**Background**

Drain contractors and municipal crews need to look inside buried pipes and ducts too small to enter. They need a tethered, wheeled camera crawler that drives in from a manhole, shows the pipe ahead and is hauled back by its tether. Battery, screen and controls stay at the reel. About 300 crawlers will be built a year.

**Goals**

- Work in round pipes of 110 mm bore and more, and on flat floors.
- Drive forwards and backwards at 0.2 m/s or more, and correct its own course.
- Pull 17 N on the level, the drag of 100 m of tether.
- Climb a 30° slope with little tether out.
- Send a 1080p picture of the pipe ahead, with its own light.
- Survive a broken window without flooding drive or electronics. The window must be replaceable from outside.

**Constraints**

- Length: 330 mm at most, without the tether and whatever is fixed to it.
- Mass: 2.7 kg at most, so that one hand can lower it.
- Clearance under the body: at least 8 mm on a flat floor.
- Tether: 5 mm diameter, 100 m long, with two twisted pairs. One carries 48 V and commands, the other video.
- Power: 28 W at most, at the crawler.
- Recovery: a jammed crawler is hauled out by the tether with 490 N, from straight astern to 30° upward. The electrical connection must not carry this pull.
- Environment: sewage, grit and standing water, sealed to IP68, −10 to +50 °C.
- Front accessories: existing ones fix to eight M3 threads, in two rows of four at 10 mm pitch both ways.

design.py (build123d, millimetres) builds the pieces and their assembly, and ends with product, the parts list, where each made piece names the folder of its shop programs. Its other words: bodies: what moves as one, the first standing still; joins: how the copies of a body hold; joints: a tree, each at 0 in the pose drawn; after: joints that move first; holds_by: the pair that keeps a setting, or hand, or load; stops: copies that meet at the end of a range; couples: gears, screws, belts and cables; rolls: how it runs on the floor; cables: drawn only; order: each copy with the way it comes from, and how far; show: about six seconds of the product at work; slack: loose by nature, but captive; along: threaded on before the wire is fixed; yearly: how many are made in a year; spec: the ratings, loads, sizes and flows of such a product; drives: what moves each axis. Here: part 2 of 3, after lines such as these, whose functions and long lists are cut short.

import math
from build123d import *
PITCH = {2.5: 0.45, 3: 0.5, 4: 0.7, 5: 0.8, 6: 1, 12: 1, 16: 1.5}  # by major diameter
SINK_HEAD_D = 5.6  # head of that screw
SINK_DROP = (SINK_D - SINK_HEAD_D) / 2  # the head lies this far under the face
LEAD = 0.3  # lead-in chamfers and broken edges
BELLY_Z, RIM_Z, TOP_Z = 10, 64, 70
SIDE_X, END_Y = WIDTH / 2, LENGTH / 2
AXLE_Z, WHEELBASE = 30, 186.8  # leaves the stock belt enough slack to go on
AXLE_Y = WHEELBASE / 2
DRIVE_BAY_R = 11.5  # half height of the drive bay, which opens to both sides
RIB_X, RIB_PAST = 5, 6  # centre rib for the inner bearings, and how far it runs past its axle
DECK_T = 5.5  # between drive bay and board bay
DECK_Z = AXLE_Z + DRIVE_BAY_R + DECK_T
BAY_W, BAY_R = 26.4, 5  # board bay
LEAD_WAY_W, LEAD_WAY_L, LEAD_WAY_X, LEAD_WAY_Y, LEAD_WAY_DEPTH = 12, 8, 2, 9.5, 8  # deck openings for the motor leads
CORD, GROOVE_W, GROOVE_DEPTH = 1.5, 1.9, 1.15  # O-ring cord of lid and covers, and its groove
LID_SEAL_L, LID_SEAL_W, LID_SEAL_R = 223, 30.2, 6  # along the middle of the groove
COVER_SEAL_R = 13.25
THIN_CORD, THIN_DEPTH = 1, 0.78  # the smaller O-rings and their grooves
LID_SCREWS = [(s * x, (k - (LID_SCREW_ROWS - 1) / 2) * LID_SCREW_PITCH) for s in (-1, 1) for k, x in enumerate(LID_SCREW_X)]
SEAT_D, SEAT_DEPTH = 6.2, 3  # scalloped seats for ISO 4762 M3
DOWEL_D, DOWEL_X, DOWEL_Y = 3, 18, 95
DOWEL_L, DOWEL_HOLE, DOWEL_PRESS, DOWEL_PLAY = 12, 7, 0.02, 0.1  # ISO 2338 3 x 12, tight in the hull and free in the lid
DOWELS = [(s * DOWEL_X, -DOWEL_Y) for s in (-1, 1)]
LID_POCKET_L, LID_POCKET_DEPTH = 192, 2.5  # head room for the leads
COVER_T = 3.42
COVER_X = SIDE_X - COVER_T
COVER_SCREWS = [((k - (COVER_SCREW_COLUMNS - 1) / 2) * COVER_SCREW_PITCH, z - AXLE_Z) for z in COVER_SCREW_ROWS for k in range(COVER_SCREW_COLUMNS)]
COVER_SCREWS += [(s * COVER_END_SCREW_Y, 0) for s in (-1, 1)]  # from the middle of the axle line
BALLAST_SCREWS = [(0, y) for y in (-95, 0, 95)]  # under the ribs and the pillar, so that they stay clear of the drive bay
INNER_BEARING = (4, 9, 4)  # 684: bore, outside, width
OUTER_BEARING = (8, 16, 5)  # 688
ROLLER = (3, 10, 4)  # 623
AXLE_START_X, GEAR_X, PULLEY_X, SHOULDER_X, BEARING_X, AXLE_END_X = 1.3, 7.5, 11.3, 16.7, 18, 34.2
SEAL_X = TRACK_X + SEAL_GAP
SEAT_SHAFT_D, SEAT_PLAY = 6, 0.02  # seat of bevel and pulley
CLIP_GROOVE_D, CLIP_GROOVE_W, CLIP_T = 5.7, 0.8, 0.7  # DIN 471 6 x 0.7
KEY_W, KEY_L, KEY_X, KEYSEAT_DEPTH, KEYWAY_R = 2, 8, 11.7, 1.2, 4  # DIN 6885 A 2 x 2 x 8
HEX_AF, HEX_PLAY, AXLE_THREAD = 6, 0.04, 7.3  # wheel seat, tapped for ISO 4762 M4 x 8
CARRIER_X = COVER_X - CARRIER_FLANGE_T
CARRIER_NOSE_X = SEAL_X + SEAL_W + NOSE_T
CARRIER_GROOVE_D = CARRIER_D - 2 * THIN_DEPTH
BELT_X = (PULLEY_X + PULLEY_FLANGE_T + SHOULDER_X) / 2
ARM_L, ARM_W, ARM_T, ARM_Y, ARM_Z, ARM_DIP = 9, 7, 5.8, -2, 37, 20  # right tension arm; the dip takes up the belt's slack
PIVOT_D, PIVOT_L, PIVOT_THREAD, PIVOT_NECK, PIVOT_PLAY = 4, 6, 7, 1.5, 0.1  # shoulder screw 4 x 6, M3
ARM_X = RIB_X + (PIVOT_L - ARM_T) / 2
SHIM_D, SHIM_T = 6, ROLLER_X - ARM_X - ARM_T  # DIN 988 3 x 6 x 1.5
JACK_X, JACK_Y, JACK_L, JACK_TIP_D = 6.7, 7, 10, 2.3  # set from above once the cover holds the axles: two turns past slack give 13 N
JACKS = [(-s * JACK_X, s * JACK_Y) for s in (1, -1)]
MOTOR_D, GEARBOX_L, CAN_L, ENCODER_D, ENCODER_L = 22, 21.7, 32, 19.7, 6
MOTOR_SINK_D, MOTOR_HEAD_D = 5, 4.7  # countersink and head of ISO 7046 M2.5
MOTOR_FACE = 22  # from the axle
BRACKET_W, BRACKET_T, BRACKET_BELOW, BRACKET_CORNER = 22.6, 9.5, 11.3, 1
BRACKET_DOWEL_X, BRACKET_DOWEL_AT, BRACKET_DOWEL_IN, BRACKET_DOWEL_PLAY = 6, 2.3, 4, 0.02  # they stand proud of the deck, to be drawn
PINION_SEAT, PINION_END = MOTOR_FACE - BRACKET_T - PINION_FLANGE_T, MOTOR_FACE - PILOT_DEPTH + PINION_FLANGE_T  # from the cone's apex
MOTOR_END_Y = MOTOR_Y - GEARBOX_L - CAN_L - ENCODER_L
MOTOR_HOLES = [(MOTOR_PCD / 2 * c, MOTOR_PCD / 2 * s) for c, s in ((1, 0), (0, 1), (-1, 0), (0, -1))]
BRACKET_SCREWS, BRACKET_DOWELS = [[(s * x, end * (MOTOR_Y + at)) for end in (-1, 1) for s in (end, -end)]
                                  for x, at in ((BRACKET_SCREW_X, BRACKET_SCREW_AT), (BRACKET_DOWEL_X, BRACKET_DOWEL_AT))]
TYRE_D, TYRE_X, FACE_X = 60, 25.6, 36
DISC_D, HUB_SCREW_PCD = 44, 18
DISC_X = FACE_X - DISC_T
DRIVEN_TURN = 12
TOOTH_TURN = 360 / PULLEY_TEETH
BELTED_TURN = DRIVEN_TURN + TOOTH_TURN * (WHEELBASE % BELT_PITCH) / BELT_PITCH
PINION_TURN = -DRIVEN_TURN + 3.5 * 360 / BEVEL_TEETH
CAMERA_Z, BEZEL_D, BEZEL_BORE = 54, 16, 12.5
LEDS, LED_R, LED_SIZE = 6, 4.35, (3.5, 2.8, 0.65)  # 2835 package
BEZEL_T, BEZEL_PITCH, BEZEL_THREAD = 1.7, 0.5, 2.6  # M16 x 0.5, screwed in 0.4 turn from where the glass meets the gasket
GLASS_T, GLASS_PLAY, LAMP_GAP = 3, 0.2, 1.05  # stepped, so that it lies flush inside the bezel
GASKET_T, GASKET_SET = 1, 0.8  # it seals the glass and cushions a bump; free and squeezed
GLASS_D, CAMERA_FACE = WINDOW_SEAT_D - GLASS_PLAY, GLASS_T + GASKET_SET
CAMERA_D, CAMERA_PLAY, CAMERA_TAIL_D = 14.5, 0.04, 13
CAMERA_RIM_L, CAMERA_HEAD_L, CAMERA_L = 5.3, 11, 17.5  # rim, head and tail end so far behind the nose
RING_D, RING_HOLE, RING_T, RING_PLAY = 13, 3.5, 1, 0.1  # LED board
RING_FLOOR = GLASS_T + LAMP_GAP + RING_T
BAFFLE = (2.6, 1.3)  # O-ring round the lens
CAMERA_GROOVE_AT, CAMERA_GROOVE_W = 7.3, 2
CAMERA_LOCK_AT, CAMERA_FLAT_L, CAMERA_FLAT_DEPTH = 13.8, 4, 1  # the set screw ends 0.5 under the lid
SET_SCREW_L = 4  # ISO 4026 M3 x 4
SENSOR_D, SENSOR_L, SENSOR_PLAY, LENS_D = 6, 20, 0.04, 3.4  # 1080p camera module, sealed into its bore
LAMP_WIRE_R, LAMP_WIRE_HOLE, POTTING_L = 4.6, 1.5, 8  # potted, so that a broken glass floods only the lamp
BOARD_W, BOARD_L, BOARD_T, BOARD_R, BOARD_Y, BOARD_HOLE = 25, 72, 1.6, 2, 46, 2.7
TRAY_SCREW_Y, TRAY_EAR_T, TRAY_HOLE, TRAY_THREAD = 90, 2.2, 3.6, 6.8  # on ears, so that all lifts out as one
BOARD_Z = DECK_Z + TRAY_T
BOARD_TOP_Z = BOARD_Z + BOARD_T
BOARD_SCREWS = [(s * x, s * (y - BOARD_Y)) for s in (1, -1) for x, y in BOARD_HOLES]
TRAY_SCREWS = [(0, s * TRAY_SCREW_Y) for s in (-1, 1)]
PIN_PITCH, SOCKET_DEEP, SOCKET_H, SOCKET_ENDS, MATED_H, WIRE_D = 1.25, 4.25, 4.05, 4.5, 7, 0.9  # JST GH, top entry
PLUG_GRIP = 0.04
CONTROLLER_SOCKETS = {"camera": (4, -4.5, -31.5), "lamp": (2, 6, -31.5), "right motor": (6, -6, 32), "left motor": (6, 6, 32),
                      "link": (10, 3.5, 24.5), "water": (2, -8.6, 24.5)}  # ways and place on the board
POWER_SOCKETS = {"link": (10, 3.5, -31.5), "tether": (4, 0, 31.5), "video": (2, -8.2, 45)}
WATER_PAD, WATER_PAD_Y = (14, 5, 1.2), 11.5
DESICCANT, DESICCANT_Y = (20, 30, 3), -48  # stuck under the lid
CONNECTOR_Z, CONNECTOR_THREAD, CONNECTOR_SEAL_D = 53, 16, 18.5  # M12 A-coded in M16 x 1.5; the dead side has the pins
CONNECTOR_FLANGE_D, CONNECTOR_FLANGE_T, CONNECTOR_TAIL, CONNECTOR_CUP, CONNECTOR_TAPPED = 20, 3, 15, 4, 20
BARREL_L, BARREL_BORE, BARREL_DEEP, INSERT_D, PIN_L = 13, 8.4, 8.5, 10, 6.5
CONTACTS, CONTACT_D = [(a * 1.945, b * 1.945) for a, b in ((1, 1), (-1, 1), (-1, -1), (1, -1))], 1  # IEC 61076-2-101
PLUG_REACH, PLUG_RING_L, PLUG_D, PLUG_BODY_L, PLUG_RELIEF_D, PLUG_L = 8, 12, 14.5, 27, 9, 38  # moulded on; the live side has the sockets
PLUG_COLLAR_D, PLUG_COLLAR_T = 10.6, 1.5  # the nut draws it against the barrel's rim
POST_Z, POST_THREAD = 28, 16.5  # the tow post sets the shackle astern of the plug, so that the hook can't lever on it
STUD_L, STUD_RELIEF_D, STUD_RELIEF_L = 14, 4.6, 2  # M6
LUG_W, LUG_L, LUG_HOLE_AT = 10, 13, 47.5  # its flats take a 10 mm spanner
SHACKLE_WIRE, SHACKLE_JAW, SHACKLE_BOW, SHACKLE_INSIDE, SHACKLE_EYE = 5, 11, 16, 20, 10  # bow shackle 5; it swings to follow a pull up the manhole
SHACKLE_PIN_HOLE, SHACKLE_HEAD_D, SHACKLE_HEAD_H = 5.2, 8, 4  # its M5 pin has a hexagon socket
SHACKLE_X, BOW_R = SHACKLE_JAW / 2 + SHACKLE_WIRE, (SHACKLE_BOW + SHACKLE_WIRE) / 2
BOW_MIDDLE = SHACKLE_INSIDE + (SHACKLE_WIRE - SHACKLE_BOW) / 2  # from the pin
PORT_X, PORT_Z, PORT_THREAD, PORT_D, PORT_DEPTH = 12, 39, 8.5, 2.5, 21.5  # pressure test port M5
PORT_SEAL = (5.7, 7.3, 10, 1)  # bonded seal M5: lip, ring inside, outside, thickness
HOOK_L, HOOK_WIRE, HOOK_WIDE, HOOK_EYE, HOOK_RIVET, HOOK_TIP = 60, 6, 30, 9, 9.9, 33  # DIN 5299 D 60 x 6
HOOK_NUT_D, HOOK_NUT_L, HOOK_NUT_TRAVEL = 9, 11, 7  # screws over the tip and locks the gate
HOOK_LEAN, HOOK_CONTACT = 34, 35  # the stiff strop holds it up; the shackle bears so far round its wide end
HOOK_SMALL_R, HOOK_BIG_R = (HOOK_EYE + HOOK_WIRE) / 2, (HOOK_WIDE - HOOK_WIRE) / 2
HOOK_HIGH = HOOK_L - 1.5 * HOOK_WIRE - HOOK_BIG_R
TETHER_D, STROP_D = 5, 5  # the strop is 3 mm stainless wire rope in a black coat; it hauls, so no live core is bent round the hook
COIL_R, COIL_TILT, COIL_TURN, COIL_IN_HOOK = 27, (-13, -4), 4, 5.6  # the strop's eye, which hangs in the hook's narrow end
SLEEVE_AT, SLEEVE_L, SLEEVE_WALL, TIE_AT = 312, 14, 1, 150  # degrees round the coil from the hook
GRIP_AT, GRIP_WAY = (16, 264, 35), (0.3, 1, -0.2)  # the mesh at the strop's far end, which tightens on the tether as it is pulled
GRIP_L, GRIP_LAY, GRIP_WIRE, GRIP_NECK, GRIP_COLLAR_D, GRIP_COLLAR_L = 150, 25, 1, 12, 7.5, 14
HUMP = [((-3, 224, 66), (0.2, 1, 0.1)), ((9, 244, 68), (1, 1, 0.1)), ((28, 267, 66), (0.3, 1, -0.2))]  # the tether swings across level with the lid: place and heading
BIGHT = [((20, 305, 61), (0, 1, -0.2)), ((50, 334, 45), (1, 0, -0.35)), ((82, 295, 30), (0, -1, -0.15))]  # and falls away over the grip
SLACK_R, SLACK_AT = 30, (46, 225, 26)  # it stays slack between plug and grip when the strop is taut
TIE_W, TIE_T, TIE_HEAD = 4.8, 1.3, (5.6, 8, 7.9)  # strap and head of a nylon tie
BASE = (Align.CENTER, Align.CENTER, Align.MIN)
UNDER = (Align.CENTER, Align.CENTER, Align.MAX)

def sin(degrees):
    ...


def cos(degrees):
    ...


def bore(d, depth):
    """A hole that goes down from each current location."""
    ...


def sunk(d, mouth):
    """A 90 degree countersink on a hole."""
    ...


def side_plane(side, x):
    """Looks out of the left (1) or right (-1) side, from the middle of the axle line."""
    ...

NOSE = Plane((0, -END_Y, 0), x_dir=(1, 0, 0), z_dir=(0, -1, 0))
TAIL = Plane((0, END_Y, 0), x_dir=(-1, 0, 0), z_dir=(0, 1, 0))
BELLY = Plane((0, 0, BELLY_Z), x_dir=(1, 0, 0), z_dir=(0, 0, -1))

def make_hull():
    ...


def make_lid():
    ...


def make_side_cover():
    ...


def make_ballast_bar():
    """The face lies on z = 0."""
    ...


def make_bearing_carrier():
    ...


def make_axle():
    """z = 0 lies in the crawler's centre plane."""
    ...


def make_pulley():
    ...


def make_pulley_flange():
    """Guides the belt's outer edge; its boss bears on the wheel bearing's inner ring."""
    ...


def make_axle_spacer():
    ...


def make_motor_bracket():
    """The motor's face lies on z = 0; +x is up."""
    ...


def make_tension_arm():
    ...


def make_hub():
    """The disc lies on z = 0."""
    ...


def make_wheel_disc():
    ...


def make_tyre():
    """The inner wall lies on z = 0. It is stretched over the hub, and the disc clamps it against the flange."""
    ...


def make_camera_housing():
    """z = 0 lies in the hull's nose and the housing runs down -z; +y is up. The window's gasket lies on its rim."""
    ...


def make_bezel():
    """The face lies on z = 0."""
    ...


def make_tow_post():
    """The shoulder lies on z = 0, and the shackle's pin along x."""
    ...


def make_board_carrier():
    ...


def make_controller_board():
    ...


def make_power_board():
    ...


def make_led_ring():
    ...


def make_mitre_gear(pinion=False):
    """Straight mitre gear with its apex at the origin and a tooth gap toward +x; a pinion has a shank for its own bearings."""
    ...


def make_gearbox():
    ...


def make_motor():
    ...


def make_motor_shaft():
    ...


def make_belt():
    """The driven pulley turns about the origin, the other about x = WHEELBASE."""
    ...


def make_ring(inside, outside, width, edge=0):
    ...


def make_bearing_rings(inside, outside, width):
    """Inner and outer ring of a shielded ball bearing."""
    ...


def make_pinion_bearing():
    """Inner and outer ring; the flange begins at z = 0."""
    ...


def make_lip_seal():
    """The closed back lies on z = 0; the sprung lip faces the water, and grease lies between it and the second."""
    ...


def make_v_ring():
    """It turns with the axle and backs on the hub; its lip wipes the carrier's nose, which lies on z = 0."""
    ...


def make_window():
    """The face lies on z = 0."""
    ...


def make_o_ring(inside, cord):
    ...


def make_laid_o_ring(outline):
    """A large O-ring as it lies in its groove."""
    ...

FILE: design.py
def make_circlip():
    inner, back, lug, lug_w, gap, hole = CLIP_GROOVE_D / 2, 1.3, 2.7, 2.4, 1.5, 1.2
    across = (gap + lug_w) / 2
    with BuildPart() as clip:
        with BuildSketch():
            with Locations((0, 0.2 * back)):
                Circle(inner + 0.8 * back)
            with Locations((-across, -0.6 * inner), (across, -0.6 * inner)):
                Rectangle(lug_w, inner + lug, align=(Align.CENTER, Align.MAX))
            Circle(inner + lug, mode=Mode.INTERSECT)
            Circle(inner, mode=Mode.SUBTRACT)
            Rectangle(gap, inner + 2 * lug, align=(Align.CENTER, Align.MAX), mode=Mode.SUBTRACT)
            with Locations(*[(s * across, -math.sqrt((inner + lug - hole) ** 2 - across**2)) for s in (-1, 1)]):
                Circle(hole / 2, mode=Mode.SUBTRACT)
        extrude(amount=CLIP_T)
    return clip.part


def make_key():
    with BuildPart() as key:
        with BuildSketch(Plane.YZ):
            SlotOverall(KEY_L, KEY_W, rotation=90)
        extrude(amount=KEY_W)
    return key.part


def shank(d, length):
    Cylinder(d / 2, length - 0.12 * d, align=UNDER)
    with Locations((0, 0, -length)):
        Cone(0.38 * d, d / 2, 0.12 * d, align=BASE)


def hex_socket(af, top, depth):
    with BuildSketch(Plane.XY.offset(top)) as socket:
        RegularPolygon(af / 2, 6, major_radius=False)
    extrude(socket.sketch, amount=-depth, mode=Mode.SUBTRACT)


def cross_recess(top, span):
    with BuildSketch(Plane.XZ, Plane.YZ) as wings:
        Polygon((-span / 2, top), (-span / 8, top - span / 2), (span / 8, top - span / 2), (span / 2, top), align=None)
    extrude(wings.sketch, amount=span / 10, both=True, mode=Mode.SUBTRACT)


def make_cap_screw(d, length):
    """ISO 4762."""
    head, key = {3: (5.5, 2.5), 4: (7, 3), 5: (8.5, 4)}[d]
    with BuildPart() as screw:
        Cylinder(head / 2, d, align=BASE)
        fillet(screw.edges().group_by(Axis.Z)[-1], d / 6)
        shank(d, length)
        hex_socket(key, d, 0.55 * d)
    return screw.part


def make_dome_head(head, rim, flat, high):
    with BuildPart() as dome:
        with BuildSketch(Plane.XZ):
            with BuildLine():
                Polyline((flat / 2, high), (0, high), (0, 0), (head / 2, 0), (head / 2, rim))
                RadiusArc((head / 2, rim), (flat / 2, high), -0.55 * head)
            make_face()
        revolve(axis=Axis.Z)
    return dome.part


def make_button_screw(d, length):
    """ISO 7380."""
    head = make_dome_head(1.9 * d, 0.08 * d, 0.8 * d, 0.55 * d)
    with BuildPart() as screw:
        add(head)
        shank(d, length)
        hex_socket({3: 2, 4: 2.5}[d], 0.55 * d, 0.35 * d)
    return screw.part


def make_tapping_screw(d=2.2, length=6.5):
    head = make_dome_head(4.2, 1, 2.8, 1.8)
    with BuildPart() as screw:
        add(head)
        Cylinder(d / 2, length - 0.8 * d, align=UNDER)
        with Locations((0, 0, -length)):
            Cone(0.2, d / 2, 0.8 * d, align=BASE)
        cross_recess(1.8, 2.2)
    return screw.part


def make_countersunk_screw(d, head, length):
    """ISO 7046."""
    with BuildPart() as screw:
        shank(d, length)
        Cone(d / 2, head / 2, (head - d) / 2, align=UNDER)
        cross_recess(0, d + 0.2)
    return screw.part


def make_shoulder_screw():
    """The shoulder stands on z = 0."""
    with BuildPart() as screw:
        with Locations((0, 0, PIVOT_L)):
            Cylinder(7 / 2, 3, align=BASE)
        chamfer(screw.edges().group_by(Axis.Z)[-1], LEAD)
        hex_socket(2, PIVOT_L + 3, 1.5)
        Cylinder(PIVOT_D / 2, PIVOT_L, align=BASE)
        Cylinder(2.2 / 2, PIVOT_NECK, align=UNDER)
        with Locations((0, 0, -PIVOT_NECK)):
            shank(3, PIVOT_THREAD - PIVOT_NECK)
    return screw.part


def make_set_screw(d, length):
    """ISO 4026."""
    with BuildPart() as screw:
        shank(d, length)
        hex_socket(d / 2, 0, 0.4 * d)
    return screw.part


def make_block(size, edge):
    with BuildPart() as block:
        Box(*size, align=BASE)
        fillet(block.edges().filter_by(Axis.Z), edge)
    return block.part


def make_camera_module():
    with BuildPart() as module:
        Cylinder((SENSOR_D - SENSOR_PLAY) / 2, SENSOR_L, align=UNDER)
        Cylinder(LENS_D / 2, RING_T, align=BASE)
        with Locations((0, 0, RING_T)):
            sunk(LENS_D / 3, LENS_D / 2)
    return module.part


def make_board_socket(ways):
    span = (ways - 1) * PIN_PITCH
    with BuildPart() as socket:
        Box(span + SOCKET_ENDS, SOCKET_DEEP, SOCKET_H, align=BASE)
        with Locations((0, 0, SOCKET_H)):
            Box(span + 2.5, 2.6, SOCKET_H - 1, align=UNDER, mode=Mode.SUBTRACT)
        with Locations((0, 1.3, SOCKET_H)):  # keyway
            Box(1.2, 0.8, SOCKET_H - 1, align=UNDER, mode=Mode.SUBTRACT)
    return socket.part


def make_lead_plug(ways):
    span = (ways - 1) * PIN_PITCH
    with BuildPart() as plug:
        Box(span + 2.5 + PLUG_GRIP, 2.6 + PLUG_GRIP, MATED_H - 1, align=UNDER)
        Box(span + 3.5, 3.4, 1, align=UNDER)  # finger grip
        with Locations((0, 1.3, 0)):  # key
            Box(1.2, 0.8, MATED_H - 1, align=UNDER)
        with GridLocations(PIN_PITCH, 0, ways, 1):
            bore(WIRE_D + 0.1, 2)
    return plug.part


def make_connector_shell():
    with BuildPart() as shell:
        Cylinder(CONNECTOR_THREAD / 2, CONNECTOR_TAIL, align=UNDER)
        with BuildSketch():
            Circle(CONNECTOR_FLANGE_D / 2)
            Rectangle(CONNECTOR_FLANGE_D - 1, CONNECTOR_FLANGE_D, mode=Mode.INTERSECT)  # spanner flats
        extrude(amount=CONNECTOR_FLANGE_T)
        Cylinder(12 / 2, BARREL_L, align=BASE)
        chamfer(shell.edges().group_by(Axis.Z)[-1], LEAD)
        with Locations((0, 0, BARREL_L)):
            bore(BARREL_BORE, BARREL_DEEP)
        with Locations((0, BARREL_BORE / 2, BARREL_L)):  # A coding
            Box(0.7, 1, BARREL_DEEP, align=UNDER)
        with Locations((0, 0, BARREL_L - BARREL_DEEP)):
            bore(INSERT_D, 2 * CONNECTOR_TAIL)
    return shell.part


def make_connector_insert():
    contacts = make_connector_contacts()
    with BuildPart() as insert:
        with Locations((0, 0, -CONNECTOR_TAIL)):
            Cylinder(INSERT_D / 2, CONNECTOR_TAIL + BARREL_L - BARREL_DEEP, align=BASE)
        add(contacts, mode=Mode.SUBTRACT)
    return insert.part


def make_connector_contacts():
    """Four pins, which are dead while the tether is off."""
    with BuildPart() as contacts:
        with Locations((0, 0, BARREL_L - BARREL_DEEP)), Locations(*CONTACTS):
            Cylinder(CONTACT_D / 2, PIN_L, align=BASE)
            Cylinder(CONTACT_D / 2 + 0.2, BARREL_L - BARREL_DEEP + CONNECTOR_TAIL + CONNECTOR_CUP, align=UNDER)
    return contacts.part


def make_plug_body():
    """The mating face lies on z = 0."""
    contacts = make_plug_contacts()
    with BuildPart() as body:
        Cylinder(BARREL_BORE / 2 - 0.1, PLUG_REACH, align=BASE)
        with Locations((0, BARREL_BORE / 2, 0)):  # keyway
            Box(0.9, 1.2, PLUG_REACH, align=BASE, mode=Mode.SUBTRACT)
        with Locations((0, 0, PLUG_REACH)):
            Cylinder(PLUG_COLLAR_D / 2, PLUG_COLLAR_T, align=BASE)
            Cylinder(PLUG_RELIEF_D / 2, PLUG_L - PLUG_REACH, align=BASE)
        with Locations((0, 0, PLUG_BODY_L)):
            Cylinder(PLUG_D / 2, PLUG_BODY_L - PLUG_RING_L - 0.2, align=UNDER)
        with Locations((0, 0, PLUG_L)):
            bore(TETHER_D + 0.1, PLUG_L - PLUG_BODY_L)
        with Locations(-Plane.XY), Locations(*CONTACTS):
            bore(CONTACT_D + 0.2, PIN_L)
        add(contacts, mode=Mode.SUBTRACT)
    return body.part


def make_plug_ring():
    with BuildPart() as ring:
        with BuildSketch():
            Circle(PLUG_D / 2)
            with PolarLocations(PLUG_D / 2, 24):
                Rectangle(0.5, 0.7, mode=Mode.SUBTRACT)
        extrude(amount=PLUG_RING_L)
        with Locations(-Plane.XY):
            bore(12, PLUG_REACH + PLUG_COLLAR_T)
            bore(PLUG_RELIEF_D + 0.2, PLUG_RING_L)
    return ring.part


def make_plug_contacts():
    """Four sockets, which lie 1.5 behind the face."""
    with BuildPart() as contacts:
        with Locations((0, 0, 1.5)), Locations(*CONTACTS):
            Cylinder(CONTACT_D / 2 + 0.3, PLUG_RING_L, align=BASE)
            Cylinder(CONTACT_D / 2, PIN_L, align=BASE, mode=Mode.SUBTRACT)
    return contacts.part


def make_shackle():
    """The pin lies along x and the bow toward +z; the eye at +x is tapped."""
    leg = (SHACKLE_X - SHACKLE_WIRE / 2, SHACKLE_EYE / 4)
    rise = BOW_MIDDLE - leg[1]
    lean = math.degrees(math.asin(BOW_R / math.hypot(leg[0], rise)) - math.atan2(leg[0], rise))
    with BuildPart() as shackle:
        with BuildLine(Plane.XZ):
            bow = CenterArc((0, BOW_MIDDLE), BOW_R, -lean, 180 + 2 * lean)
            Line(leg, bow @ 0)
            Line(bow @ 1, (-leg[0], leg[1]))
        with BuildSketch(Plane((leg[0], 0, leg[1]), z_dir=(sin(lean), 0, cos(lean)))):
            Circle(SHACKLE_WIRE / 2)
        sweep()
        for side, hole in ((1, SHACKLE_WIRE), (-1, SHACKLE_PIN_HOLE)):
            with Locations(Plane.YZ.offset(side * leg[0])):
                Cylinder(SHACKLE_EYE / 2, SHACKLE_WIRE)
                Cylinder(hole / 2, SHACKLE_JAW, mode=Mode.SUBTRACT)
    return shackle.part


def make_shackle_pin():
    with BuildPart() as pin:
        Cylinder(SHACKLE_HEAD_D / 2, SHACKLE_HEAD_H, align=BASE)
        chamfer(pin.edges().group_by(Axis.Z)[-1], LEAD)
        shank(SHACKLE_WIRE, 2 * SHACKLE_X)
        hex_socket(4, SHACKLE_HEAD_H, 2.5)
    return pin.part


def make_snap_hook():
    turn = 180 + 2 * math.degrees(math.atan2(HOOK_BIG_R - HOOK_SMALL_R, HOOK_HIGH - HOOK_EYE / 2))
    with BuildPart() as hook:
        with BuildLine(Plane.XZ):  # from the gate's tip over the wide end, down the back and round to the rivet
            Line((HOOK_SMALL_R, HOOK_TIP), (HOOK_SMALL_R, HOOK_HIGH))
            top = CenterArc((HOOK_SMALL_R - HOOK_BIG_R, HOOK_HIGH), HOOK_BIG_R, 0, turn)
            end = CenterArc((0, HOOK_EYE / 2), HOOK_SMALL_R, turn, 360 - turn)
            Line(top @ 1, end @ 0)
            Line(end @ 1, (HOOK_SMALL_R, HOOK_RIVET + HOOK_WIRE / 2))
        with BuildSketch(Plane((HOOK_SMALL_R, 0, HOOK_RIVET + HOOK_WIRE / 2))):
            Circle(HOOK_WIRE / 2)
        sweep()
        with Locations(*[(HOOK_SMALL_R, s * HOOK_WIRE * 0.68, z) for s in (-1, 1) for z in (HOOK_RIVET + HOOK_WIRE * 0.25, HOOK_TIP - HOOK_WIRE * 0.1)]):
            Box(2 * HOOK_WIRE, HOOK_WIRE, 2 * HOOK_WIRE, mode=Mode.SUBTRACT)  # flattened for the gate's forks
        with Locations((HOOK_SMALL_R - 0.83 * HOOK_WIRE, 0, HOOK_TIP + 0.45 * HOOK_WIRE)):
            Box(2 * HOOK_WIRE, HOOK_WIRE, 0.44 * HOOK_WIRE, mode=Mode.SUBTRACT)  # notch for the gate's pin
        with Locations(Location((HOOK_SMALL_R, 0, HOOK_RIVET), (90, 0, 0))):
            Cylinder(0.175 * HOOK_WIRE + 0.05, HOOK_WIRE, mode=Mode.SUBTRACT)
    return hook.part


def make_snap_hook_gate():
    with BuildPart() as gate:
        with Locations((HOOK_SMALL_R, 0, HOOK_RIVET)):
            with Locations((0, 0, -HOOK_WIRE / 2)):
                Cylinder(HOOK_WIRE / 2, HOOK_TIP - HOOK_RIVET + 1.34 * HOOK_WIRE, align=BASE)
            Box(2 * HOOK_WIRE, 0.4 * HOOK_WIRE, 1.56 * HOOK_WIRE, mode=Mode.SUBTRACT)
            with Locations((0, 0, HOOK_TIP - HOOK_RIVET - 0.15 * HOOK_WIRE)):
                Box(2 * HOOK_WIRE, 0.4 * HOOK_WIRE, 2 * HOOK_WIRE, align=BASE, mode=Mode.SUBTRACT)
            Cylinder(0.175 * HOOK_WIRE, HOOK_WIRE, rotation=(90, 0, 0))  # rivet
            with Locations((0, 0, HOOK_TIP - HOOK_RIVET + 0.45 * HOOK_WIRE)):
                Cylinder(0.15 * HOOK_WIRE, HOOK_WIRE * 0.95, rotation=(90, 0, 0))  # pin
    return gate.part


def make_snap_hook_nut():
    """Screwed up, as it locks."""
    with BuildPart() as nut:
        with BuildSketch(Plane((HOOK_SMALL_R, 0, HOOK_HIGH))):
            Circle(HOOK_NUT_D / 2)
            with PolarLocations(HOOK_NUT_D / 2, 18):
                Rectangle(0.5, 0.6, mode=Mode.SUBTRACT)
        extrude(amount=-HOOK_NUT_L)
        with Locations((HOOK_SMALL_R, 0, HOOK_HIGH)):
            bore(HOOK_WIRE, HOOK_NUT_L)
            bore(HOOK_WIRE + 0.4, HOOK_NUT_TRAVEL)
    return nut.part


def make_eye_sleeve():
    """The ferrule that closes the strop's eye, pressed on both strands, which run along z. The coat is stripped under it."""
    with BuildPart() as sleeve:
        with BuildSketch():
            SlotCenterToCenter(STROP_D, STROP_D + 2 * SLEEVE_WALL, rotation=90)
        extrude(amount=SLEEVE_L / 2, both=True)
        fillet(sleeve.edges().group_by(Axis.Z)[0] + sleeve.edges().group_by(Axis.Z)[-1], 0.9 * SLEEVE_WALL)
        with BuildSketch():
            SlotCenterToCenter(STROP_D, STROP_D, rotation=90)
        extrude(amount=SLEEVE_L / 2, both=True, mode=Mode.SUBTRACT)
    return sleeve.part


def make_cable_tie():
    """Keeps the strop coiled; its two turns run along z."""
    with BuildPart() as tie:
        with Locations((-(STROP_D + TIE_HEAD[0]) / 2, 0, 0)):
            Box(*TIE_HEAD)
        fillet(tie.edges(), TIE_T)
        with BuildSketch():
            SlotCenterToCenter(STROP_D, STROP_D + 2 * TIE_T, rotation=90)
            SlotCenterToCenter(STROP_D, STROP_D, rotation=90, mode=Mode.SUBTRACT)
        extrude(amount=TIE_W / 2, both=True)
    return tie.part


# Places. On an axle, z points outward from the centre plane and x up; on a motor, z points to the shaft's tip.
SIDES = [Rot(0, 0, 0), Rot(0, 0, 180)]  # right, left


def axle_place(y):
    return Plane((0, y, AXLE_Z), x_dir=(0, 0, 1), z_dir=(-1, 0, 0)).location


STATIONS = [side * axle_place(y) for side in SIDES for y in (-AXLE_Y, AXLE_Y)]  # right front, right rear, left rear, left front
AXLES = [at * Rot(0, 0, turn) for at, turn in zip(STATIONS, (DRIVEN_TURN, BELTED_TURN, DRIVEN_TURN, BELTED_TURN + TOOTH_TURN))]
APEXES = [side * Plane((0, -AXLE_Y, AXLE_Z), x_dir=(0, 0, 1), z_dir=(0, 1, 0)).location for side in SIDES]
PINIONS = [at * Rot(0, 0, PINION_TURN) for at in APEXES]
MOTOR_SEAT = Pos(0, 0, MOTOR_FACE) * Rot(180, 0, 0)
MOTORS = [at * MOTOR_SEAT for at in APEXES]
PINION_BEARINGS = [at * place for at in APEXES for place in (Pos(0, 0, PINION_SEAT), Pos(0, 0, PINION_END) * Rot(180, 0, 0))]
COVERS = [side * side_plane(-1, COVER_X).location for side in SIDES]
BELTS = [side * Plane((-BELT_X, -AXLE_Y, AXLE_Z), x_dir=(0, 1, 0), z_dir=(1, 0, 0)).location for side in SIDES]
ARMS = [side * Plane((-ARM_X, ARM_Y, ARM_Z), x_dir=(0, cos(ARM_DIP), -sin(ARM_DIP)), z_dir=(-1, 0, 0)).location for side in SIDES]
ROLLERS = [at * Pos(ARM_L, 0, ARM_T + SHIM_T) for at in ARMS]
JACK_TIP_Z = ARM_Z + (ARM_W / 2 - (JACK_Y - JACK_TIP_D / 2 - ARM_Y) * sin(ARM_DIP)) / cos(ARM_DIP)  # on the arm's upper edge
CAMERA = NOSE.location * Pos(0, CAMERA_Z)
LED_RING = CAMERA * Pos(0, 0, -RING_FLOOR)
CONNECTOR = TAIL.location * Pos(0, CONNECTOR_Z)
PLUG = CONNECTOR * Pos(0, 0, BARREL_L - PLUG_REACH)
PORT = TAIL.location * Pos(-PORT_X, PORT_Z)
POST = TAIL.location * Pos(0, POST_Z)
SHACKLE = POST * Pos(0, 0, LUG_HOLE_AT)
HOOK_BEARS = tuple((SHACKLE * Pos(BOW_R, 0, BOW_MIDDLE)).position)  # the bow's wire, where the hook's wide end lies round it
HOOK_SLACK = HOOK_BIG_R - (HOOK_WIRE + SHACKLE_WIRE) / 2 - 0.05
HOOK = (Plane(HOOK_BEARS, x_dir=(cos(HOOK_LEAN), 0, sin(HOOK_LEAN)), z_dir=(sin(HOOK_LEAN), 0, -cos(HOOK_LEAN))).location
        * Pos(HOOK_BIG_R - HOOK_SMALL_R - HOOK_SLACK * sin(HOOK_CONTACT), 0, -HOOK_HIGH - HOOK_SLACK * cos(HOOK_CONTACT)))
COIL = Pos((HOOK * Pos(0, 0, COIL_IN_HOOK)).position) * Rot(*COIL_TILT, 0) * Rot(0, 0, COIL_TURN) * Pos(-COIL_R, 0, -STROP_D / 2)
SLEEVE, TIE = [COIL * Rot(0, 0, angle) * Pos(COIL_R, 0, 0) * Rot(90, 0, 0) for angle in (SLEEVE_AT, TIE_AT)]
GRIP = Plane(GRIP_AT, x_dir=Vector(0, 0, 1).cross(Vector(GRIP_WAY)), z_dir=GRIP_WAY).location
SLACK = Pos(SLACK_AT) * Rot(0, 180, 0)
SOCKETS = {(board, name): (ways, x, y + middle) for board, middle, table in (("controller", -BOARD_Y, CONTROLLER_SOCKETS), ("power", BOARD_Y, POWER_SOCKETS))
           for name, (ways, x, y) in table.items()}


def sockets(ways, z):
    return [Pos(x, y, z) for n, x, y in SOCKETS.values() if n == ways]


if __name__ == "__main__":
    cover, carrier, axle, pulley, spacer = make_side_cover(), make_bearing_carrier(), make_axle(), make_pulley(), make_axle_spacer()
    hub, tyre, disc, axle_screw = make_hub(), make_tyre(), make_wheel_disc(), make_cap_screw(4, 8)
    bracket, arm, belt, key, circlip, lip_seal = make_motor_bracket(), make_tension_arm(), make_belt(), make_key(), make_circlip(), make_lip_seal()
    bevel, pinion, pinion_bearing, flange, v_ring = make_mitre_gear(), make_mitre_gear(pinion=True), make_pinion_bearing(), make_pulley_flange(), make_v_ring()
    gearbox, motor, motor_shaft = make_gearbox(), make_motor(), make_motor_shaft()
    small, large, roller = [make_bearing_rings(*size) for size in (INNER_BEARING, OUTER_BEARING, ROLLER)]
    cap_screw, board_screw, arm_screw, jack_screw = make_cap_screw(3, 8), make_tapping_screw(), make_shoulder_screw(), make_set_screw(3, JACK_L)
    cover_screw, bracket_screw, motor_screw = [make_countersunk_screw(*size) for size in ((3, SINK_HEAD_D, 8), (3, SINK_HEAD_D, 10), (2.5, MOTOR_HEAD_D, 12))]
    hub_screw, roller_screw, potting = make_button_screw(4, 6), make_button_screw(3, 10), make_ring(WIRE_D, LAMP_WIRE_HOLE, POTTING_L)
    dowel, shim, led = make_ring(0, DOWEL_D, DOWEL_L, LEAD), make_ring(3, SHIM_D, SHIM_T), make_block(LED_SIZE, 0.2)
    cover_seal, carrier_seal = make_laid_o_ring(SlotCenterToCenter(WHEELBASE, 2 * COVER_SEAL_R)), make_o_ring(CARRIER_GROOVE_D, THIN_CORD)
    socket, plug = [{ways: make(ways) for ways in (2, 4, 6, 10)} for make in (make_board_socket, make_lead_plug)]
    assembly = Compound(children=[
        Location() * make_hull(),  # Hull-1
        Pos(0, 0, RIM_Z) * make_lid(),  # Lid-1
        Pos(0, 0, RIM_Z - GROOVE_DEPTH + CORD / 2) * make_laid_o_ring(RectangleRounded(LID_SEAL_W, LID_SEAL_L, LID_SEAL_R)),  # Lid O-ring-1
        *[Pos(x, y, TOP_Z - SEAT_DEPTH) * cap_screw for x, y in LID_SCREWS],  # Lid screw
        *[Pos(x, y, TOP_Z - DOWEL_L) * dowel for x, y in DOWELS],  # Dowel
        BELLY.location * make_ballast_bar(),  # Ballast bar-1
        *[BELLY.location * Pos(x, y, -SINK_DROP) * bracket_screw for x, y in BALLAST_SCREWS],  # Ballast screw
        *[at * cover for at in COVERS],  # Side cover
        *[at * Pos(0, 0, CORD / 2 - GROOVE_DEPTH) * cover_seal for at in COVERS],  # Cover O-ring
        *[at * Pos(x, y, COVER_T - SINK_DROP) * cover_screw for at in COVERS for x, y in COVER_SCREWS],  # Cover screw
        *[at * Pos(0, 0, CARRIER_X) * carrier for at in STATIONS],  # Bearing carrier
        *[at * Pos(0, 0, COVER_X + COVER_T / 2) * carrier_seal for at in STATIONS],  # Carrier O-ring
        *[at * Pos(0, 0, SEAL_X) * lip_seal for at in STATIONS],  # Lip seal
        *[at * Pos(0, 0, CARRIER_NOSE_X) * v_ring for at in STATIONS],  # V-ring
        *[at * Pos(0, 0, BEARING_X) * large[1] for at in STATIONS],  # Wheel bearing outer ring
        *[at * Pos(0, 0, BEARING_X) * large[0] for at in STATIONS],  # Wheel bearing inner ring
        *[at * Pos(0, 0, RIB_X - INNER_BEARING[2]) * small[1] for at in STATIONS],  # Rib bearing outer ring
        *[at * Pos(0, 0, RIB_X - INNER_BEARING[2]) * small[0] for at in STATIONS],  # Rib bearing inner ring
        *[at * axle for at in AXLES],  # Axle
        *[at * Pos(SEAT_SHAFT_D / 2 - KEYSEAT_DEPTH, 0, KEY_X) * key for at in AXLES],  # Key
        *[at * Pos(0, 0, PULLEY_X) * pulley for at in AXLES],  # Pulley
        *[at * Pos(0, 0, SHOULDER_X) * flange for at in AXLES],  # Pulley flange
        *[at * bevel for at in AXLES[::2]],  # Axle bevel gear
        *[at * Pos(0, 0, GEAR_X) * spacer for at in AXLES[1::2]],  # Axle spacer
        *[at * Pos(0, 0, GEAR_X - CLIP_T) * circlip for at in AXLES],  # Circlip
        *[at * belt for at in BELTS],  # Timing belt
        *[at * arm for at in ARMS],  # Tension arm
        *[at * Pos(0, 0, RIB_X - ARM_X) * arm_screw for at in ARMS],  # Arm screw
        *[Pos(x, y, JACK_TIP_Z + JACK_L) * jack_screw for x, y in JACKS],  # Jack screw
        *[at * Pos(0, 0, -SHIM_T) * shim for at in ROLLERS],  # Roller shim
        *[at * roller[0] for at in ROLLERS],  # Roller inner ring
        *[at * roller[1] for at in ROLLERS],  # Roller outer ring
        *[at * Pos(0, 0, ROLLER[2]) * roller_screw for at in ROLLERS],  # Roller screw
        *[at * gearbox for at in MOTORS],  # Gearbox
        *[at * Pos(0, 0, -GEARBOX_L) * motor for at in MOTORS],  # Motor
        *[at * MOTOR_SEAT * motor_shaft for at in PINIONS],  # Motor shaft
        *[at * bracket for at in MOTORS],  # Motor bracket
        *[at * Pos(x, y, BRACKET_T - (MOTOR_SINK_D - MOTOR_HEAD_D) / 2) * motor_screw for at in MOTORS for x, y in MOTOR_HOLES],  # Motor screw

        *[Pos(x, y, DECK_Z - SINK_DROP) * bracket_screw for x, y in BRACKET_SCREWS],  # Bracket screw
        *[Pos(x, y, DECK_Z - DECK_T - BRACKET_DOWEL_IN) * dowel for x, y in BRACKET_DOWELS],  # Bracket dowel
        *[at * pinion_bearing[1] for at in PINION_BEARINGS],  # Pinion bearing outer ring
        *[at * pinion_bearing[0] for at in PINION_BEARINGS],  # Pinion bearing inner ring
        *[at * pinion for at in PINIONS],  # Bevel pinion
        *[at * Pos(0, 0, DISC_X) * hub for at in AXLES],  # Hub
        *[at * Pos(0, 0, TYRE_X) * tyre for at in AXLES],  # Tyre
        *[at * Pos(0, 0, DISC_X) * disc for at in AXLES],  # Wheel disc
        *[at * Pos(s * HUB_SCREW_PCD / 2, 0, FACE_X) * hub_screw for at in AXLES for s in (1, -1)],  # Hub screw
        *[at * Pos(0, 0, FACE_X) * axle_screw for at in AXLES],  # Axle screw
        CAMERA * make_camera_housing(),  # Camera housing-1
        CAMERA * Pos(0, 0, -CAMERA_GROOVE_AT - CAMERA_GROOVE_W / 2) * make_o_ring(CAMERA_D - 2 * GROOVE_DEPTH, CORD),  # Camera O-ring-1
        CAMERA * make_bezel(),  # Bezel-1
        CAMERA * make_window(),  # Window-1
        CAMERA * Pos(0, 0, -(GLASS_T + CAMERA_FACE + GASKET_T) / 2) * make_ring(RING_D + RING_PLAY, GLASS_D, GASKET_T),  # Window gasket-1
        CAMERA * Pos(0, 0, -GLASS_T - LAMP_GAP / 2) * make_o_ring(*BAFFLE),  # Light baffle-1
        *[CAMERA * Pos(s * LAMP_WIRE_R, 0, -CAMERA_L) * potting for s in (-1, 1)],  # Potting
        LED_RING * make_led_ring(),  # LED ring-1
        *[LED_RING * Rot(0, 0, (k + 0.5) * 360 / LEDS) * Pos(LED_R, 0, RING_T) * led for k in range(LEDS)],  # LED
        LED_RING * make_camera_module(),  # Camera module-1
        CAMERA * Pos(0, -(SENSOR_D - SENSOR_PLAY) / 2 - 3, -CAMERA_LOCK_AT) * Rot(90, 0, 0) * make_set_screw(3, 3),  # Module set screw-1
        Pos(0, CAMERA_LOCK_AT - END_Y, CAMERA_Z + CAMERA_TAIL_D / 2 - CAMERA_FLAT_DEPTH + SET_SCREW_L) * make_set_screw(3, SET_SCREW_L),  # Camera set screw-1
        Pos(0, 0, DECK_Z) * make_board_carrier(),  # Board carrier-1
        *[Pos(x, y, DECK_Z + TRAY_EAR_T) * cap_screw for x, y in TRAY_SCREWS],  # Carrier screw
        Pos(0, -BOARD_Y, BOARD_Z) * make_controller_board(),  # Controller board-1
        Pos(0, BOARD_Y, BOARD_Z) * make_power_board(),  # Power board-1
        *[Pos(x, y, BOARD_TOP_Z) * board_screw for x, y in BOARD_SCREWS],  # Board screw
        *[at * socket[2] for at in sockets(2, BOARD_TOP_Z)],  # Two-way socket
        *[at * socket[4] for at in sockets(4, BOARD_TOP_Z)],  # Four-way socket
        *[at * socket[6] for at in sockets(6, BOARD_TOP_Z)],  # Six-way socket
        *[at * socket[10] for at in sockets(10, BOARD_TOP_Z)],  # Ten-way socket
        *[at * plug[2] for at in sockets(2, BOARD_TOP_Z + MATED_H)],  # Two-way plug
        *[at * plug[4] for at in sockets(4, BOARD_TOP_Z + MATED_H)],  # Four-way plug
        *[at * plug[6] for at in sockets(6, BOARD_TOP_Z + MATED_H)],  # Six-way plug
        *[at * plug[10] for at in sockets(10, BOARD_TOP_Z + MATED_H)],  # Ten-way plug
        Pos(0, -WATER_PAD_Y, AXLE_Z - DRIVE_BAY_R) * make_block(WATER_PAD, 0.5),  # Water sensor-1
        Pos(0, DESICCANT_Y, RIM_Z + LID_POCKET_DEPTH - DESICCANT[2]) * make_block(DESICCANT, 2),  # Desiccant-1
        CONNECTOR * make_connector_shell(),  # Connector shell-1
        CONNECTOR * make_connector_insert(),  # Connector insert-1
        CONNECTOR * make_connector_contacts(),  # Connector contacts-1
        CONNECTOR * Pos(0, 0, THIN_CORD / 2 - THIN_DEPTH) * make_o_ring(CONNECTOR_THREAD + 0.2, THIN_CORD),  # Connector O-ring-1
        PLUG * make_plug_body(),  # Tether plug body-1
        PLUG * make_plug_ring(),  # Tether plug ring-1
        PLUG * make_plug_contacts(),  # Tether plug contacts-1
        PORT * make_ring(*PORT_SEAL[1:]),  # Bonded seal ring-1
        PORT * Pos(0, 0, -0.1) * make_ring(*PORT_SEAL[:2], PORT_SEAL[3] + 0.2),  # Bonded seal lip-1
        PORT * Pos(0, 0, PORT_SEAL[3]) * make_cap_screw(5, 8),  # Test plug-1
        POST * make_tow_post(),  # Tow post-1
        SHACKLE * make_shackle(),  # Shackle-1
        SHACKLE * Pos(-SHACKLE_X, 0, 0) * Rot(0, -90, 0) * make_shackle_pin(),  # Shackle pin-1
        HOOK * make_snap_hook(),  # Snap hook-1
        HOOK * make_snap_hook_gate(),  # Snap hook gate-1
        HOOK * make_snap_hook_nut(),  # Snap hook nut-1
        SLEEVE * make_eye_sleeve(),  # Eye sleeve-1
        TIE * make_cable_tie(),  # Cable tie-1
    ])


# Electrics
# Rails: 48 V, 0.7 A at most, comes from the reel's battery on the tether's first pair, through the reel's own 1 A fuse and its
#   latching stop switch, so the stop cuts everything; 38 V are left after 100 m. The tether ends in shrouded sockets. On the power board
#   the 48 V feed the 12 V, 3 A converter through a second fuse. 12 V, 2.1 A at most goes to the controller on the link. Each board makes its own 3.3 V.
#   The surge diode D6 clamps the 12 V when the motors feed back, as they do while the crawler is hauled in by its tether.
# M12 connector: the first pair is pin 1 (48 V) and pin 3 (return), the second pin 4 (video +) and pin 2 (video -).
# Right motor and its encoder: H-bridge U2 (limited to 0.94 A, under the plug's 1 A) and two timer inputs, by the right motor lead.
# Left motor and its encoder: H-bridge U3 and two timer inputs, by the left motor lead. Both brake by shorting.
# LED ring: 12 V, 55 mA through the switch Q1, by the lamp lead. Water sensor: an analogue input, by its lead.
# Camera: 3.3 V, 150 mA, by the camera lead. Its video runs with its own return to the differential driver U4 on the power board,
#   which feeds the tether's second pair through 50 ohm and a capacitor in each leg, so that no supply current flows there.
# Commands ride on the first pair through the modem; the motors stop 0.5 s after they cease. There is no fan.
UP, DOWN, AHEAD, ASTERN = (0, 0, 1), (0, 0, -1), (0, -1, 0), (0, 1, 0)
PLUG_TOP_Z = BOARD_TOP_Z + MATED_H
BEND = 3  # least radius of a wire
UPPER = 1.3  # the leads of the second row cross over those of the first
RISE_Y, WATER_RISE_Y = 8, 6.5  # where the leads come up through the deck
TETHER_PINS = {"brown": 1, "blue": 3, "black": 4, "white": 2}  # M12 cores to IEC 61076-2-101, in the order of the board's socket


def cable(d, colour, *points):
    return {"d": d, "finish": colour, "through": [["frame", list(at), list(way)] for at, way in points]}


def pins(board, name):
    ways, x, y = SOCKETS[board, name]
    return [(x + (k - (ways - 1) / 2) * PIN_PITCH, y) for k in range(ways)]


def into_plug(x, y, way, lift=0):
    """Over the top of a plug, running ahead (-1) or astern (1), and down into it."""
    return [((x, y - way * BEND, PLUG_TOP_Z + BEND + lift), (0, way, 0)), ((x, y, PLUG_TOP_Z + lift), DOWN), ((x, y, PLUG_TOP_Z - 1.5), DOWN)]


def leads():
    out = []
    for name, end in (("right motor", -1), ("left motor", 1)):
        rise = end * RISE_Y
        for k, ((x, y), colour) in enumerate(zip(pins("controller", name), ("red", "white", "blue", "black", "yellow", "green"))):
            start, z = (k - 2.5) * PIN_PITCH, AXLE_Z + 4
            over = [((x, rise - BEND, PLUG_TOP_Z + BEND), AHEAD)] if end > 0 else []
            out.append(cable(WIRE_D, colour + " plastic", ((start, end * MOTOR_END_Y, z), (0, -end, 0)), ((start, rise + end * BEND, z), (0, -end, 0)),
                             ((start, rise, z + BEND), UP), ((start, rise, DECK_Z), UP), ((x, rise, PLUG_TOP_Z), UP), *over, *into_plug(x, y, -1)))
    for k, (x, y) in enumerate(pins("controller", "water")):
        start, rise = -5.8 + k * PIN_PITCH, -WATER_RISE_Y
        out.append(cable(WIRE_D, "grey plastic", ((start, -LEAD_WAY_Y, AXLE_Z - DRIVE_BAY_R + WATER_PAD[2]), UP), ((start, -LEAD_WAY_Y, AXLE_Z + 4), UP),
                         ((start, rise, DECK_Z + 3), UP), ((x, rise, PLUG_TOP_Z + UPPER), UP), ((x, rise - BEND, PLUG_TOP_Z + BEND + UPPER), AHEAD),
                         *into_plug(x, y, -1, UPPER)))
    for (x, y), (_, far), colour in zip(pins("controller", "link"), pins("power", "link"), ["red"] * 3 + ["black"] * 3 + ["blue", "green", "white", "black"]):
        out.append(cable(WIRE_D, colour + " plastic", ((x, far, PLUG_TOP_Z - 1.5), UP), ((x, far, PLUG_TOP_Z + UPPER), UP),
                         ((x, far - BEND, PLUG_TOP_Z + BEND + UPPER), AHEAD), *into_plug(x, y, -1, UPPER)))
    module_end = RING_FLOOR + SENSOR_L - END_Y
    for k, ((x, y), colour) in enumerate(zip(pins("controller", "camera"), ("red", "black"))):
        start = (k + 0.5) * PIN_PITCH
        out.append(cable(WIRE_D, colour + " plastic", ((start, module_end, CAMERA_Z), ASTERN),
                         (((start + x) / 2, y - 2 * BEND - 4, CAMERA_Z + 4.5), (-0.4, 0.4, 1)), *into_plug(x, y, 1)))
    for k, ((x, y), colour) in enumerate(zip(pins("power", "video"), ("yellow", "white"))):
        along = [((1 - BAY_W / 2, end * (BOARD_Y + BOARD_L / 3), PLUG_TOP_Z + (k - 1) * UPPER), ASTERN) for end in (-1, 1)]
        out.append(cable(WIRE_D, colour + " plastic", (((k - 1.5) * PIN_PITCH, module_end, CAMERA_Z), ASTERN),
                         ((k * PIN_PITCH - 10, module_end + 10, CAMERA_Z + 4), (-0.6, 1, 0.4)), *along, *into_plug(x, y, 1)))
    for side, (x, y), colour in zip((-1, 1), pins("controller", "lamp"), ("red", "black")):
        out.append(cable(WIRE_D, colour + " plastic", ((side * LAMP_WIRE_R, RING_FLOOR - END_Y, CAMERA_Z), ASTERN),
                         ((side * LAMP_WIRE_R, CAMERA_L + 1 - END_Y, CAMERA_Z), ASTERN), ((side * LAMP_WIRE_R, y - 4 * BEND, PLUG_TOP_Z + 1), (0, 1, 0.4)),
                         *into_plug(x, y, 1)))
    for (x, y), (colour, pin) in zip(pins("power", "tether"), TETHER_PINS.items()):
        cup = (CONNECTOR * Pos(*CONTACTS[pin - 1], -CONNECTOR_TAIL - CONNECTOR_CUP)).position
        out.append(cable(WIRE_D, colour + " plastic", (cup, AHEAD), (cup + (0, -BEND - 1, BEND + 1), (0, -0.3, 1)),
                         *into_plug(x, y, -1, UPPER if colour == "blue" else 0)))
    return out


def on_circle(place, r, angle, lift=0):
    """A point of a cable that runs anticlockwise round a place, and its direction."""
    at = place * Rot(0, 0, angle) * Pos(r, 0, lift)
    return at.position, (at * Pos(0, 1, 0)).position - at.position


def on_line(place, x, y, z, way=1):
    """A point of a cable that runs along a place's z, and its direction."""
    at = place * Pos(x, y, z)
    return at.position, (at * Pos(0, 0, way)).position - at.position


def tether():
    """Out of the plug, over a flat hump and round a slack loop, through the grip, and away to the reel."""
    return cable(TETHER_D, "black rubber", on_line(PLUG, 0, 0, PLUG_BODY_L), on_line(PLUG, 0, 0, PLUG_L),
                 *HUMP, *BIGHT, *[on_circle(SLACK, SLACK_R, angle) for angle in (180, 270, 360)],
                 on_line(GRIP, 0, 0, 0), on_line(GRIP, 0, 0, GRIP_L), on_line(GRIP, 0, 0, GRIP_L + TETHER_D))


def cable_grip():
    """The strop runs from the grip's collar to the ferrule, through the hook, and round again to end in the ferrule. From the collar
    the wires of the mesh are laid right- and left-handed round the tether, whose aramid braid takes the pull."""
    lift, beside, r = STROP_D / 2, (TETHER_D + GRIP_COLLAR_D) / 2 + GRIP_WIRE, (TETHER_D + GRIP_WIRE) / 2
    collar = [on_line(GRIP, beside, 0, -GRIP_NECK - along, -1) for along in (0, GRIP_COLLAR_L)]
    lower, upper = [[on_circle(COIL, COIL_R, TIE_AT, z), on_circle(COIL, COIL_R, 240, z), *[on_line(SLEEVE, 0, z, end * SLEEVE_L / 2, -1) for end in (1, -1)]]
                    for z in (-lift, lift)]
    out = [cable(STROP_D, "black plastic", *collar, on_circle(COIL, COIL_R + 4, 80, -1.8 * lift), *lower, on_circle(COIL, COIL_R, 0, lift / 2),
                 on_circle(COIL, COIL_R, 80, lift), *upper),
           cable(GRIP_COLLAR_D, "stainless steel", *collar)]
    for hand in (1, -1):
        for start in (90, 270):
            turns = [GRIP * Rot(0, 0, start + 90 * hand * k) * Pos(r, 0, k * GRIP_LAY / 4) for k in range(4 * GRIP_L // GRIP_LAY + 1)]
            out.append(cable(GRIP_WIRE, "stainless steel", on_line(GRIP, beside, 0, -GRIP_NECK),
                             *[(at.position, (at * Pos(0, hand * 2 * math.pi * r / GRIP_LAY, 1)).position - at.position) for at in turns]))
    return out


def made(folder, material, finish, **more):
    return {"folder": folder, "material": material, "finish": finish, **more}


def bought(name, material, finish, grams, **more):
    return {"bought": name, "material": material, "finish": finish, "grams": grams, **more}


def thread(male, d, start, end, pitch=None):
    return {"male": male, "d": d, "pitch": pitch or PITCH[d], "from": list(start), "to": list(end)}


def countersunk(d, length, grams):
    return bought(f"countersunk screw ISO 7046 M{d}x{length}, cross recess, stainless A2", SHEET_STEEL, "stainless steel", grams,
                  threads=[thread(True, d, (0, 0, -0.44 * d), (0, 0, -length))])


def copies(name, count):
    return [f"{name}-{k + 1}" for k in range(count)]


def wheel_body(k):
    n = k + 1
    return [f"{name}-{n}" for name in ("Axle", "Key", "Pulley", "Pulley flange", "Circlip", "Wheel bearing inner ring", "Rib bearing inner ring", "V-ring",
                                       "Hub", "Tyre", "Wheel disc", "Axle screw")] + [
        f"Hub screw-{2 * n - 1}", f"Hub screw-{2 * n}", f"{'Axle spacer' if k % 2 else 'Axle bevel gear'}-{k // 2 + 1}"]


def outward(side):
    return [2 * side - 1, 0, 0]


def put(names, way=None, travel=None, **more):
    return {"put": [names] if isinstance(names, str) else list(names), **({"from": list(way), "travel": travel} if way else {}), **more}


def rings(name, n):
    return [f"{name} outer ring-{n}", f"{name} inner ring-{n}"]


def drive_steps(side):
    """Motor, axles, belt and cover of the right (0) or left (1) side."""
    n, out, inward, tip, back = side + 1, outward(side), outward(1 - side), [0, 2 * side - 1, 0], [0, 1 - 2 * side, 0]
    pair = (2 * n - 1, 2 * n)
    steps = [{"group": f"motor {n}", "steps": [
        put(f"Motor bracket-{n}"), put(rings("Pinion bearing", pair[0]), tip, 8), put(rings("Pinion bearing", pair[1]), back, 10),
        put([f"Gearbox-{n}", f"Motor-{n}", f"Motor shaft-{n}"], back, 20), put(copies("Motor screw", 8)[4 * side:4 * n], tip, 15), put(f"Bevel pinion-{n}", tip, 15)]},
        put(f"@motor {n}", out, 40), put([f"Bracket dowel-{k}" for k in pair], UP, 30), put([f"Bracket screw-{k}" for k in pair], UP, 30)]
    axles = []
    for k in pair:
        key_way = list((AXLES[k - 1] * Pos(1, 0, 0)).position - AXLES[k - 1].position)
        axles += [{"group": f"axle {k}", "steps": [
            put(f"Axle-{k}"), put(f"Key-{k}", key_way, 6), put(f"Pulley-{k}", inward, 20), put(f"{'Axle bevel gear' if k % 2 else 'Axle spacer'}-{n}", inward, 15),
            put(f"Circlip-{k}", inward, 10), put(rings("Rib bearing", k), inward, 8)]}, put(f"@axle {k}", out, 30)]
    closing = [put(f"Timing belt-{n}", out, 25), put([f"Pulley flange-{k}" for k in pair], out, 20), *[put(rings("Wheel bearing", k), out, 20) for k in pair],
               {"group": f"tensioner {n}", "steps": [put(f"Tension arm-{n}"), put(f"Roller shim-{n}", out, 5), put(rings("Roller", n), out, 8), put(f"Roller screw-{n}", out, 12)]},
               put(f"@tensioner {n}", out, 20), put(f"Arm screw-{n}", out, 25), put(f"Cover O-ring-{n}", out, 20),
               {"group": f"cover {n}", "steps": [put(f"Side cover-{n}")] + [step for k in pair for step in (
                   {"group": f"carrier {k}", "steps": [put(f"Bearing carrier-{k}"), put(f"Carrier O-ring-{k}", out, 10), put(f"Lip seal-{k}", inward, 12)]},
                   put(f"@carrier {k}", inward, 15))]},
               put(f"@cover {n}", out, 25), put(copies("Cover screw", 24)[12 * side:12 * n], out, 12), put(f"Jack screw-{n}", UP, 30)]
    return steps, axles + closing


def wheel_steps(k):
    n, out = k + 1, outward(k // 2)
    return [{"group": f"wheel {n}", "steps": [put(f"Hub-{n}"), put(f"Tyre-{n}", out, 15), put(f"Wheel disc-{n}", out, 8),
                                             put([f"Hub screw-{2 * n - 1}", f"Hub screw-{2 * n}"], out, 10)]},
            put(f"V-ring-{n}", out, 10), put(f"@wheel {n}", out, 15), put(f"Axle screw-{n}", out, 12)]


def along_hook(x, z):
    return list((HOOK * Pos(x, 0, z)).position - HOOK.position)


OVER_HOOK = [[-5, 0, 2], [0, 25, 0]]  # the shackle's open jaw passes over the hook's wire
WHEELS = ["right front wheel", "right rear wheel", "left rear wheel", "left front wheel"]
SIDE_NAMES = ["right", "left"]
WAYS = {2: "Two-way", 4: "Four-way", 6: "Six-way", 10: "Ten-way"}
LOCKED = [("Axle screw", 4, "Axle", 4), ("Hub screw", 8, "Hub", 4), ("Roller screw", 2, "Tension arm", 2), ("Arm screw", 2, "Hull", 1), ("Jack screw", 2, "Hull", 1),
          ("Motor screw", 8, "Gearbox", 2), ("Bracket screw", 4, "Motor bracket", 2), ("Tow post", 1, "Hull", 1), ("Shackle pin", 1, "Shackle", 1)]  # what turns or shakes
SEALED = [("Cover screw", 24, "Hull", 1), ("Lid screw", len(LID_SCREWS), "Hull", 1), ("Ballast screw", len(BALLAST_SCREWS), "Hull", 1)]  # stainless in bare aluminium, and wet: a weak grade fills the thread
BOARD_SOCKETS = {"Controller board-1": ["Two-way socket-1", "Two-way socket-2", "Four-way socket-1", "Six-way socket-1", "Six-way socket-2", "Ten-way socket-1"],
                 "Power board-1": ["Two-way socket-3", "Four-way socket-2", "Ten-way socket-2"]}
ALUMINIUM, TURNED_STEEL, SHEET_STEEL = "aluminium 6061-T6", "stainless steel 303", "stainless steel 304"
AXLE_STEEL = "stainless steel 420"  # bar bought tempered to QT800, which yields at 600 MPa; the seal's track is hardened
GEARMOTOR = "planetary gear motor 22 mm, 12 V, 100:1, 76 rpm, 0.4 N m, 0.65 A, Hall encoder"
M12_PANEL = "circular connector M12 A, male, 4 pins, panel, M16 x 1.5 thread, 250 V, 4 A, IP68"
M12_PLUG = "circular cable plug M12 A, female, 4 sockets, straight, moulded on, 250 V, 4 A, IP68"
SNAP_HOOK = "snap hook with screw lock DIN 5299 D 60 x 6, stainless A4, 120 kg"
BOW_SHACKLE = "bow shackle 5 mm with M5 socket screw pin, stainless A4, 120 kg"
PINION_BALLS = "flanged ball bearing MF106, 6 x 10 x 3, shielded, 490 N"
BONDED_SEAL = "bonded seal M5, 5.7 x 10 x 1, stainless and nitrile"
NUT_THREAD = [(HOOK_SMALL_R, 0, HOOK_HIGH - HOOK_NUT_TRAVEL - down) for down in (0, HOOK_NUT_L - HOOK_NUT_TRAVEL, HOOK_NUT_L)]
STAINLESS = {"material": SHEET_STEEL, "finish": "stainless steel"}
NITRILE = {"material": "rubber NBR", "finish": "black rubber"}

product = {
    "name": "Four-wheel pipe inspection camera crawler",
    "yearly": 300,
    "pieces": {
        "Hull": made("hull", ALUMINIUM, "aluminium"),
        "Lid": made("lid", ALUMINIUM, "aluminium"),
        "Side cover": made("side_cover", SHEET_STEEL, "stainless steel"),
        "Ballast bar": made("ballast_bar", SHEET_STEEL, "stainless steel"),
        "Bearing carrier": made("bearing_carrier", TURNED_STEEL, "stainless steel"),
        "Axle": made("axle", AXLE_STEEL, "stainless steel", threads=[thread(False, 4, (0, 0, AXLE_END_X), (0, 0, AXLE_END_X - AXLE_THREAD))]),
        "Pulley": made("pulley", ALUMINIUM, "aluminium"),
        "Pulley flange": made("pulley_flange", ALUMINIUM, "aluminium"),
        "Axle spacer": made("axle_spacer", ALUMINIUM, "aluminium"),
        "Motor bracket": made("motor_bracket", TURNED_STEEL, "stainless steel"),
        "Tension arm": made("tension_arm", SHEET_STEEL, "stainless steel"),
        "Hub": made("hub", TURNED_STEEL, "stainless steel"),
        "Wheel disc": made("wheel_disc", SHEET_STEEL, "polished stainless steel"),
        "Tyre": made("tyre", "rubber NBR", "black rubber"),
        "Camera housing": made("camera_housing", ALUMINIUM, "black anodised"),
        "Bezel": made("bezel", "acetal (POM)", "black plastic", threads=[thread(True, BEZEL_D, (0, 0, 0), (0, 0, -BEZEL_T), BEZEL_PITCH)]),
        "Tow post": made("tow_post", TURNED_STEEL, "stainless steel", threads=[thread(True, 6, (0, 0, -STUD_RELIEF_L), (0, 0, -STUD_L))]),
        "Board carrier": made("board_carrier", "PA6", "white plastic"),
        "Controller board": made("controller_board", "FR4", "green"),
        "Power board": made("power_board", "FR4", "green"),
        "LED ring": made("led_ring", "FR4", "black"),
        "Lid screw": {"bought": "ISO4762 M3x8", **STAINLESS},
        "Arm screw": bought("shoulder screw 4 x 6, M3, 12.9", "alloy steel 12.9", "blackened steel", 1.7, threads=[thread(True, 3, (0, 0, -PIVOT_NECK), (0, 0, -PIVOT_THREAD))]),
        "Carrier screw": {"bought": "ISO4762 M3x8", **STAINLESS},
        "Motor screw": countersunk(2.5, 12, 0.4),
        "Test plug": {"bought": "ISO4762 M5x8", **STAINLESS},
        "Axle screw": {"bought": "ISO4762 M4x8", **STAINLESS},
        "Hub screw": {"bought": "ISO7380 M4x6", **STAINLESS},
        "Roller screw": {"bought": "ISO7380 M3x10", **STAINLESS},
        "Jack screw": {"bought": "ISO4026 M3x10", **STAINLESS},
        "Camera set screw": {"bought": "ISO4026 M3x4", **STAINLESS},
        "Module set screw": {"bought": "ISO4026 M3x3", **STAINLESS},
        "Board screw": {"bought": "TAPPING 2.2x6.5", **STAINLESS},
        "Dowel": {"bought": "ISO2338 3x12", **STAINLESS},
        "Bracket dowel": {"bought": "ISO2338 3x12", **STAINLESS},
        "Cover screw": countersunk(3, 8, 0.45),
        "Bracket screw": countersunk(3, 10, 0.54),
        "Ballast screw": countersunk(3, 10, 0.54),
        "Lid O-ring": {"bought": "O-ring 156 x 1.5, nitrile", "grams": 1.1, **NITRILE},
        "Cover O-ring": {"bought": "O-ring 144 x 1.5, nitrile", "grams": 1, **NITRILE},
        "Carrier O-ring": {"bought": "O-ring 18 x 1, nitrile", "grams": 0.06, **NITRILE},
        "Camera O-ring": {"bought": "O-ring 12 x 1.5, nitrile", "grams": 0.1, **NITRILE},
        "Connector O-ring": {"bought": "O-ring 16 x 1, nitrile", "grams": 0.05, **NITRILE},
        "Light baffle": {"bought": "ORING 2.6x1.3", **NITRILE},
        "Window gasket": {"bought": "flat sealing ring 13.1 x 15.3 x 1, nitrile", "grams": 0.06, **NITRILE},
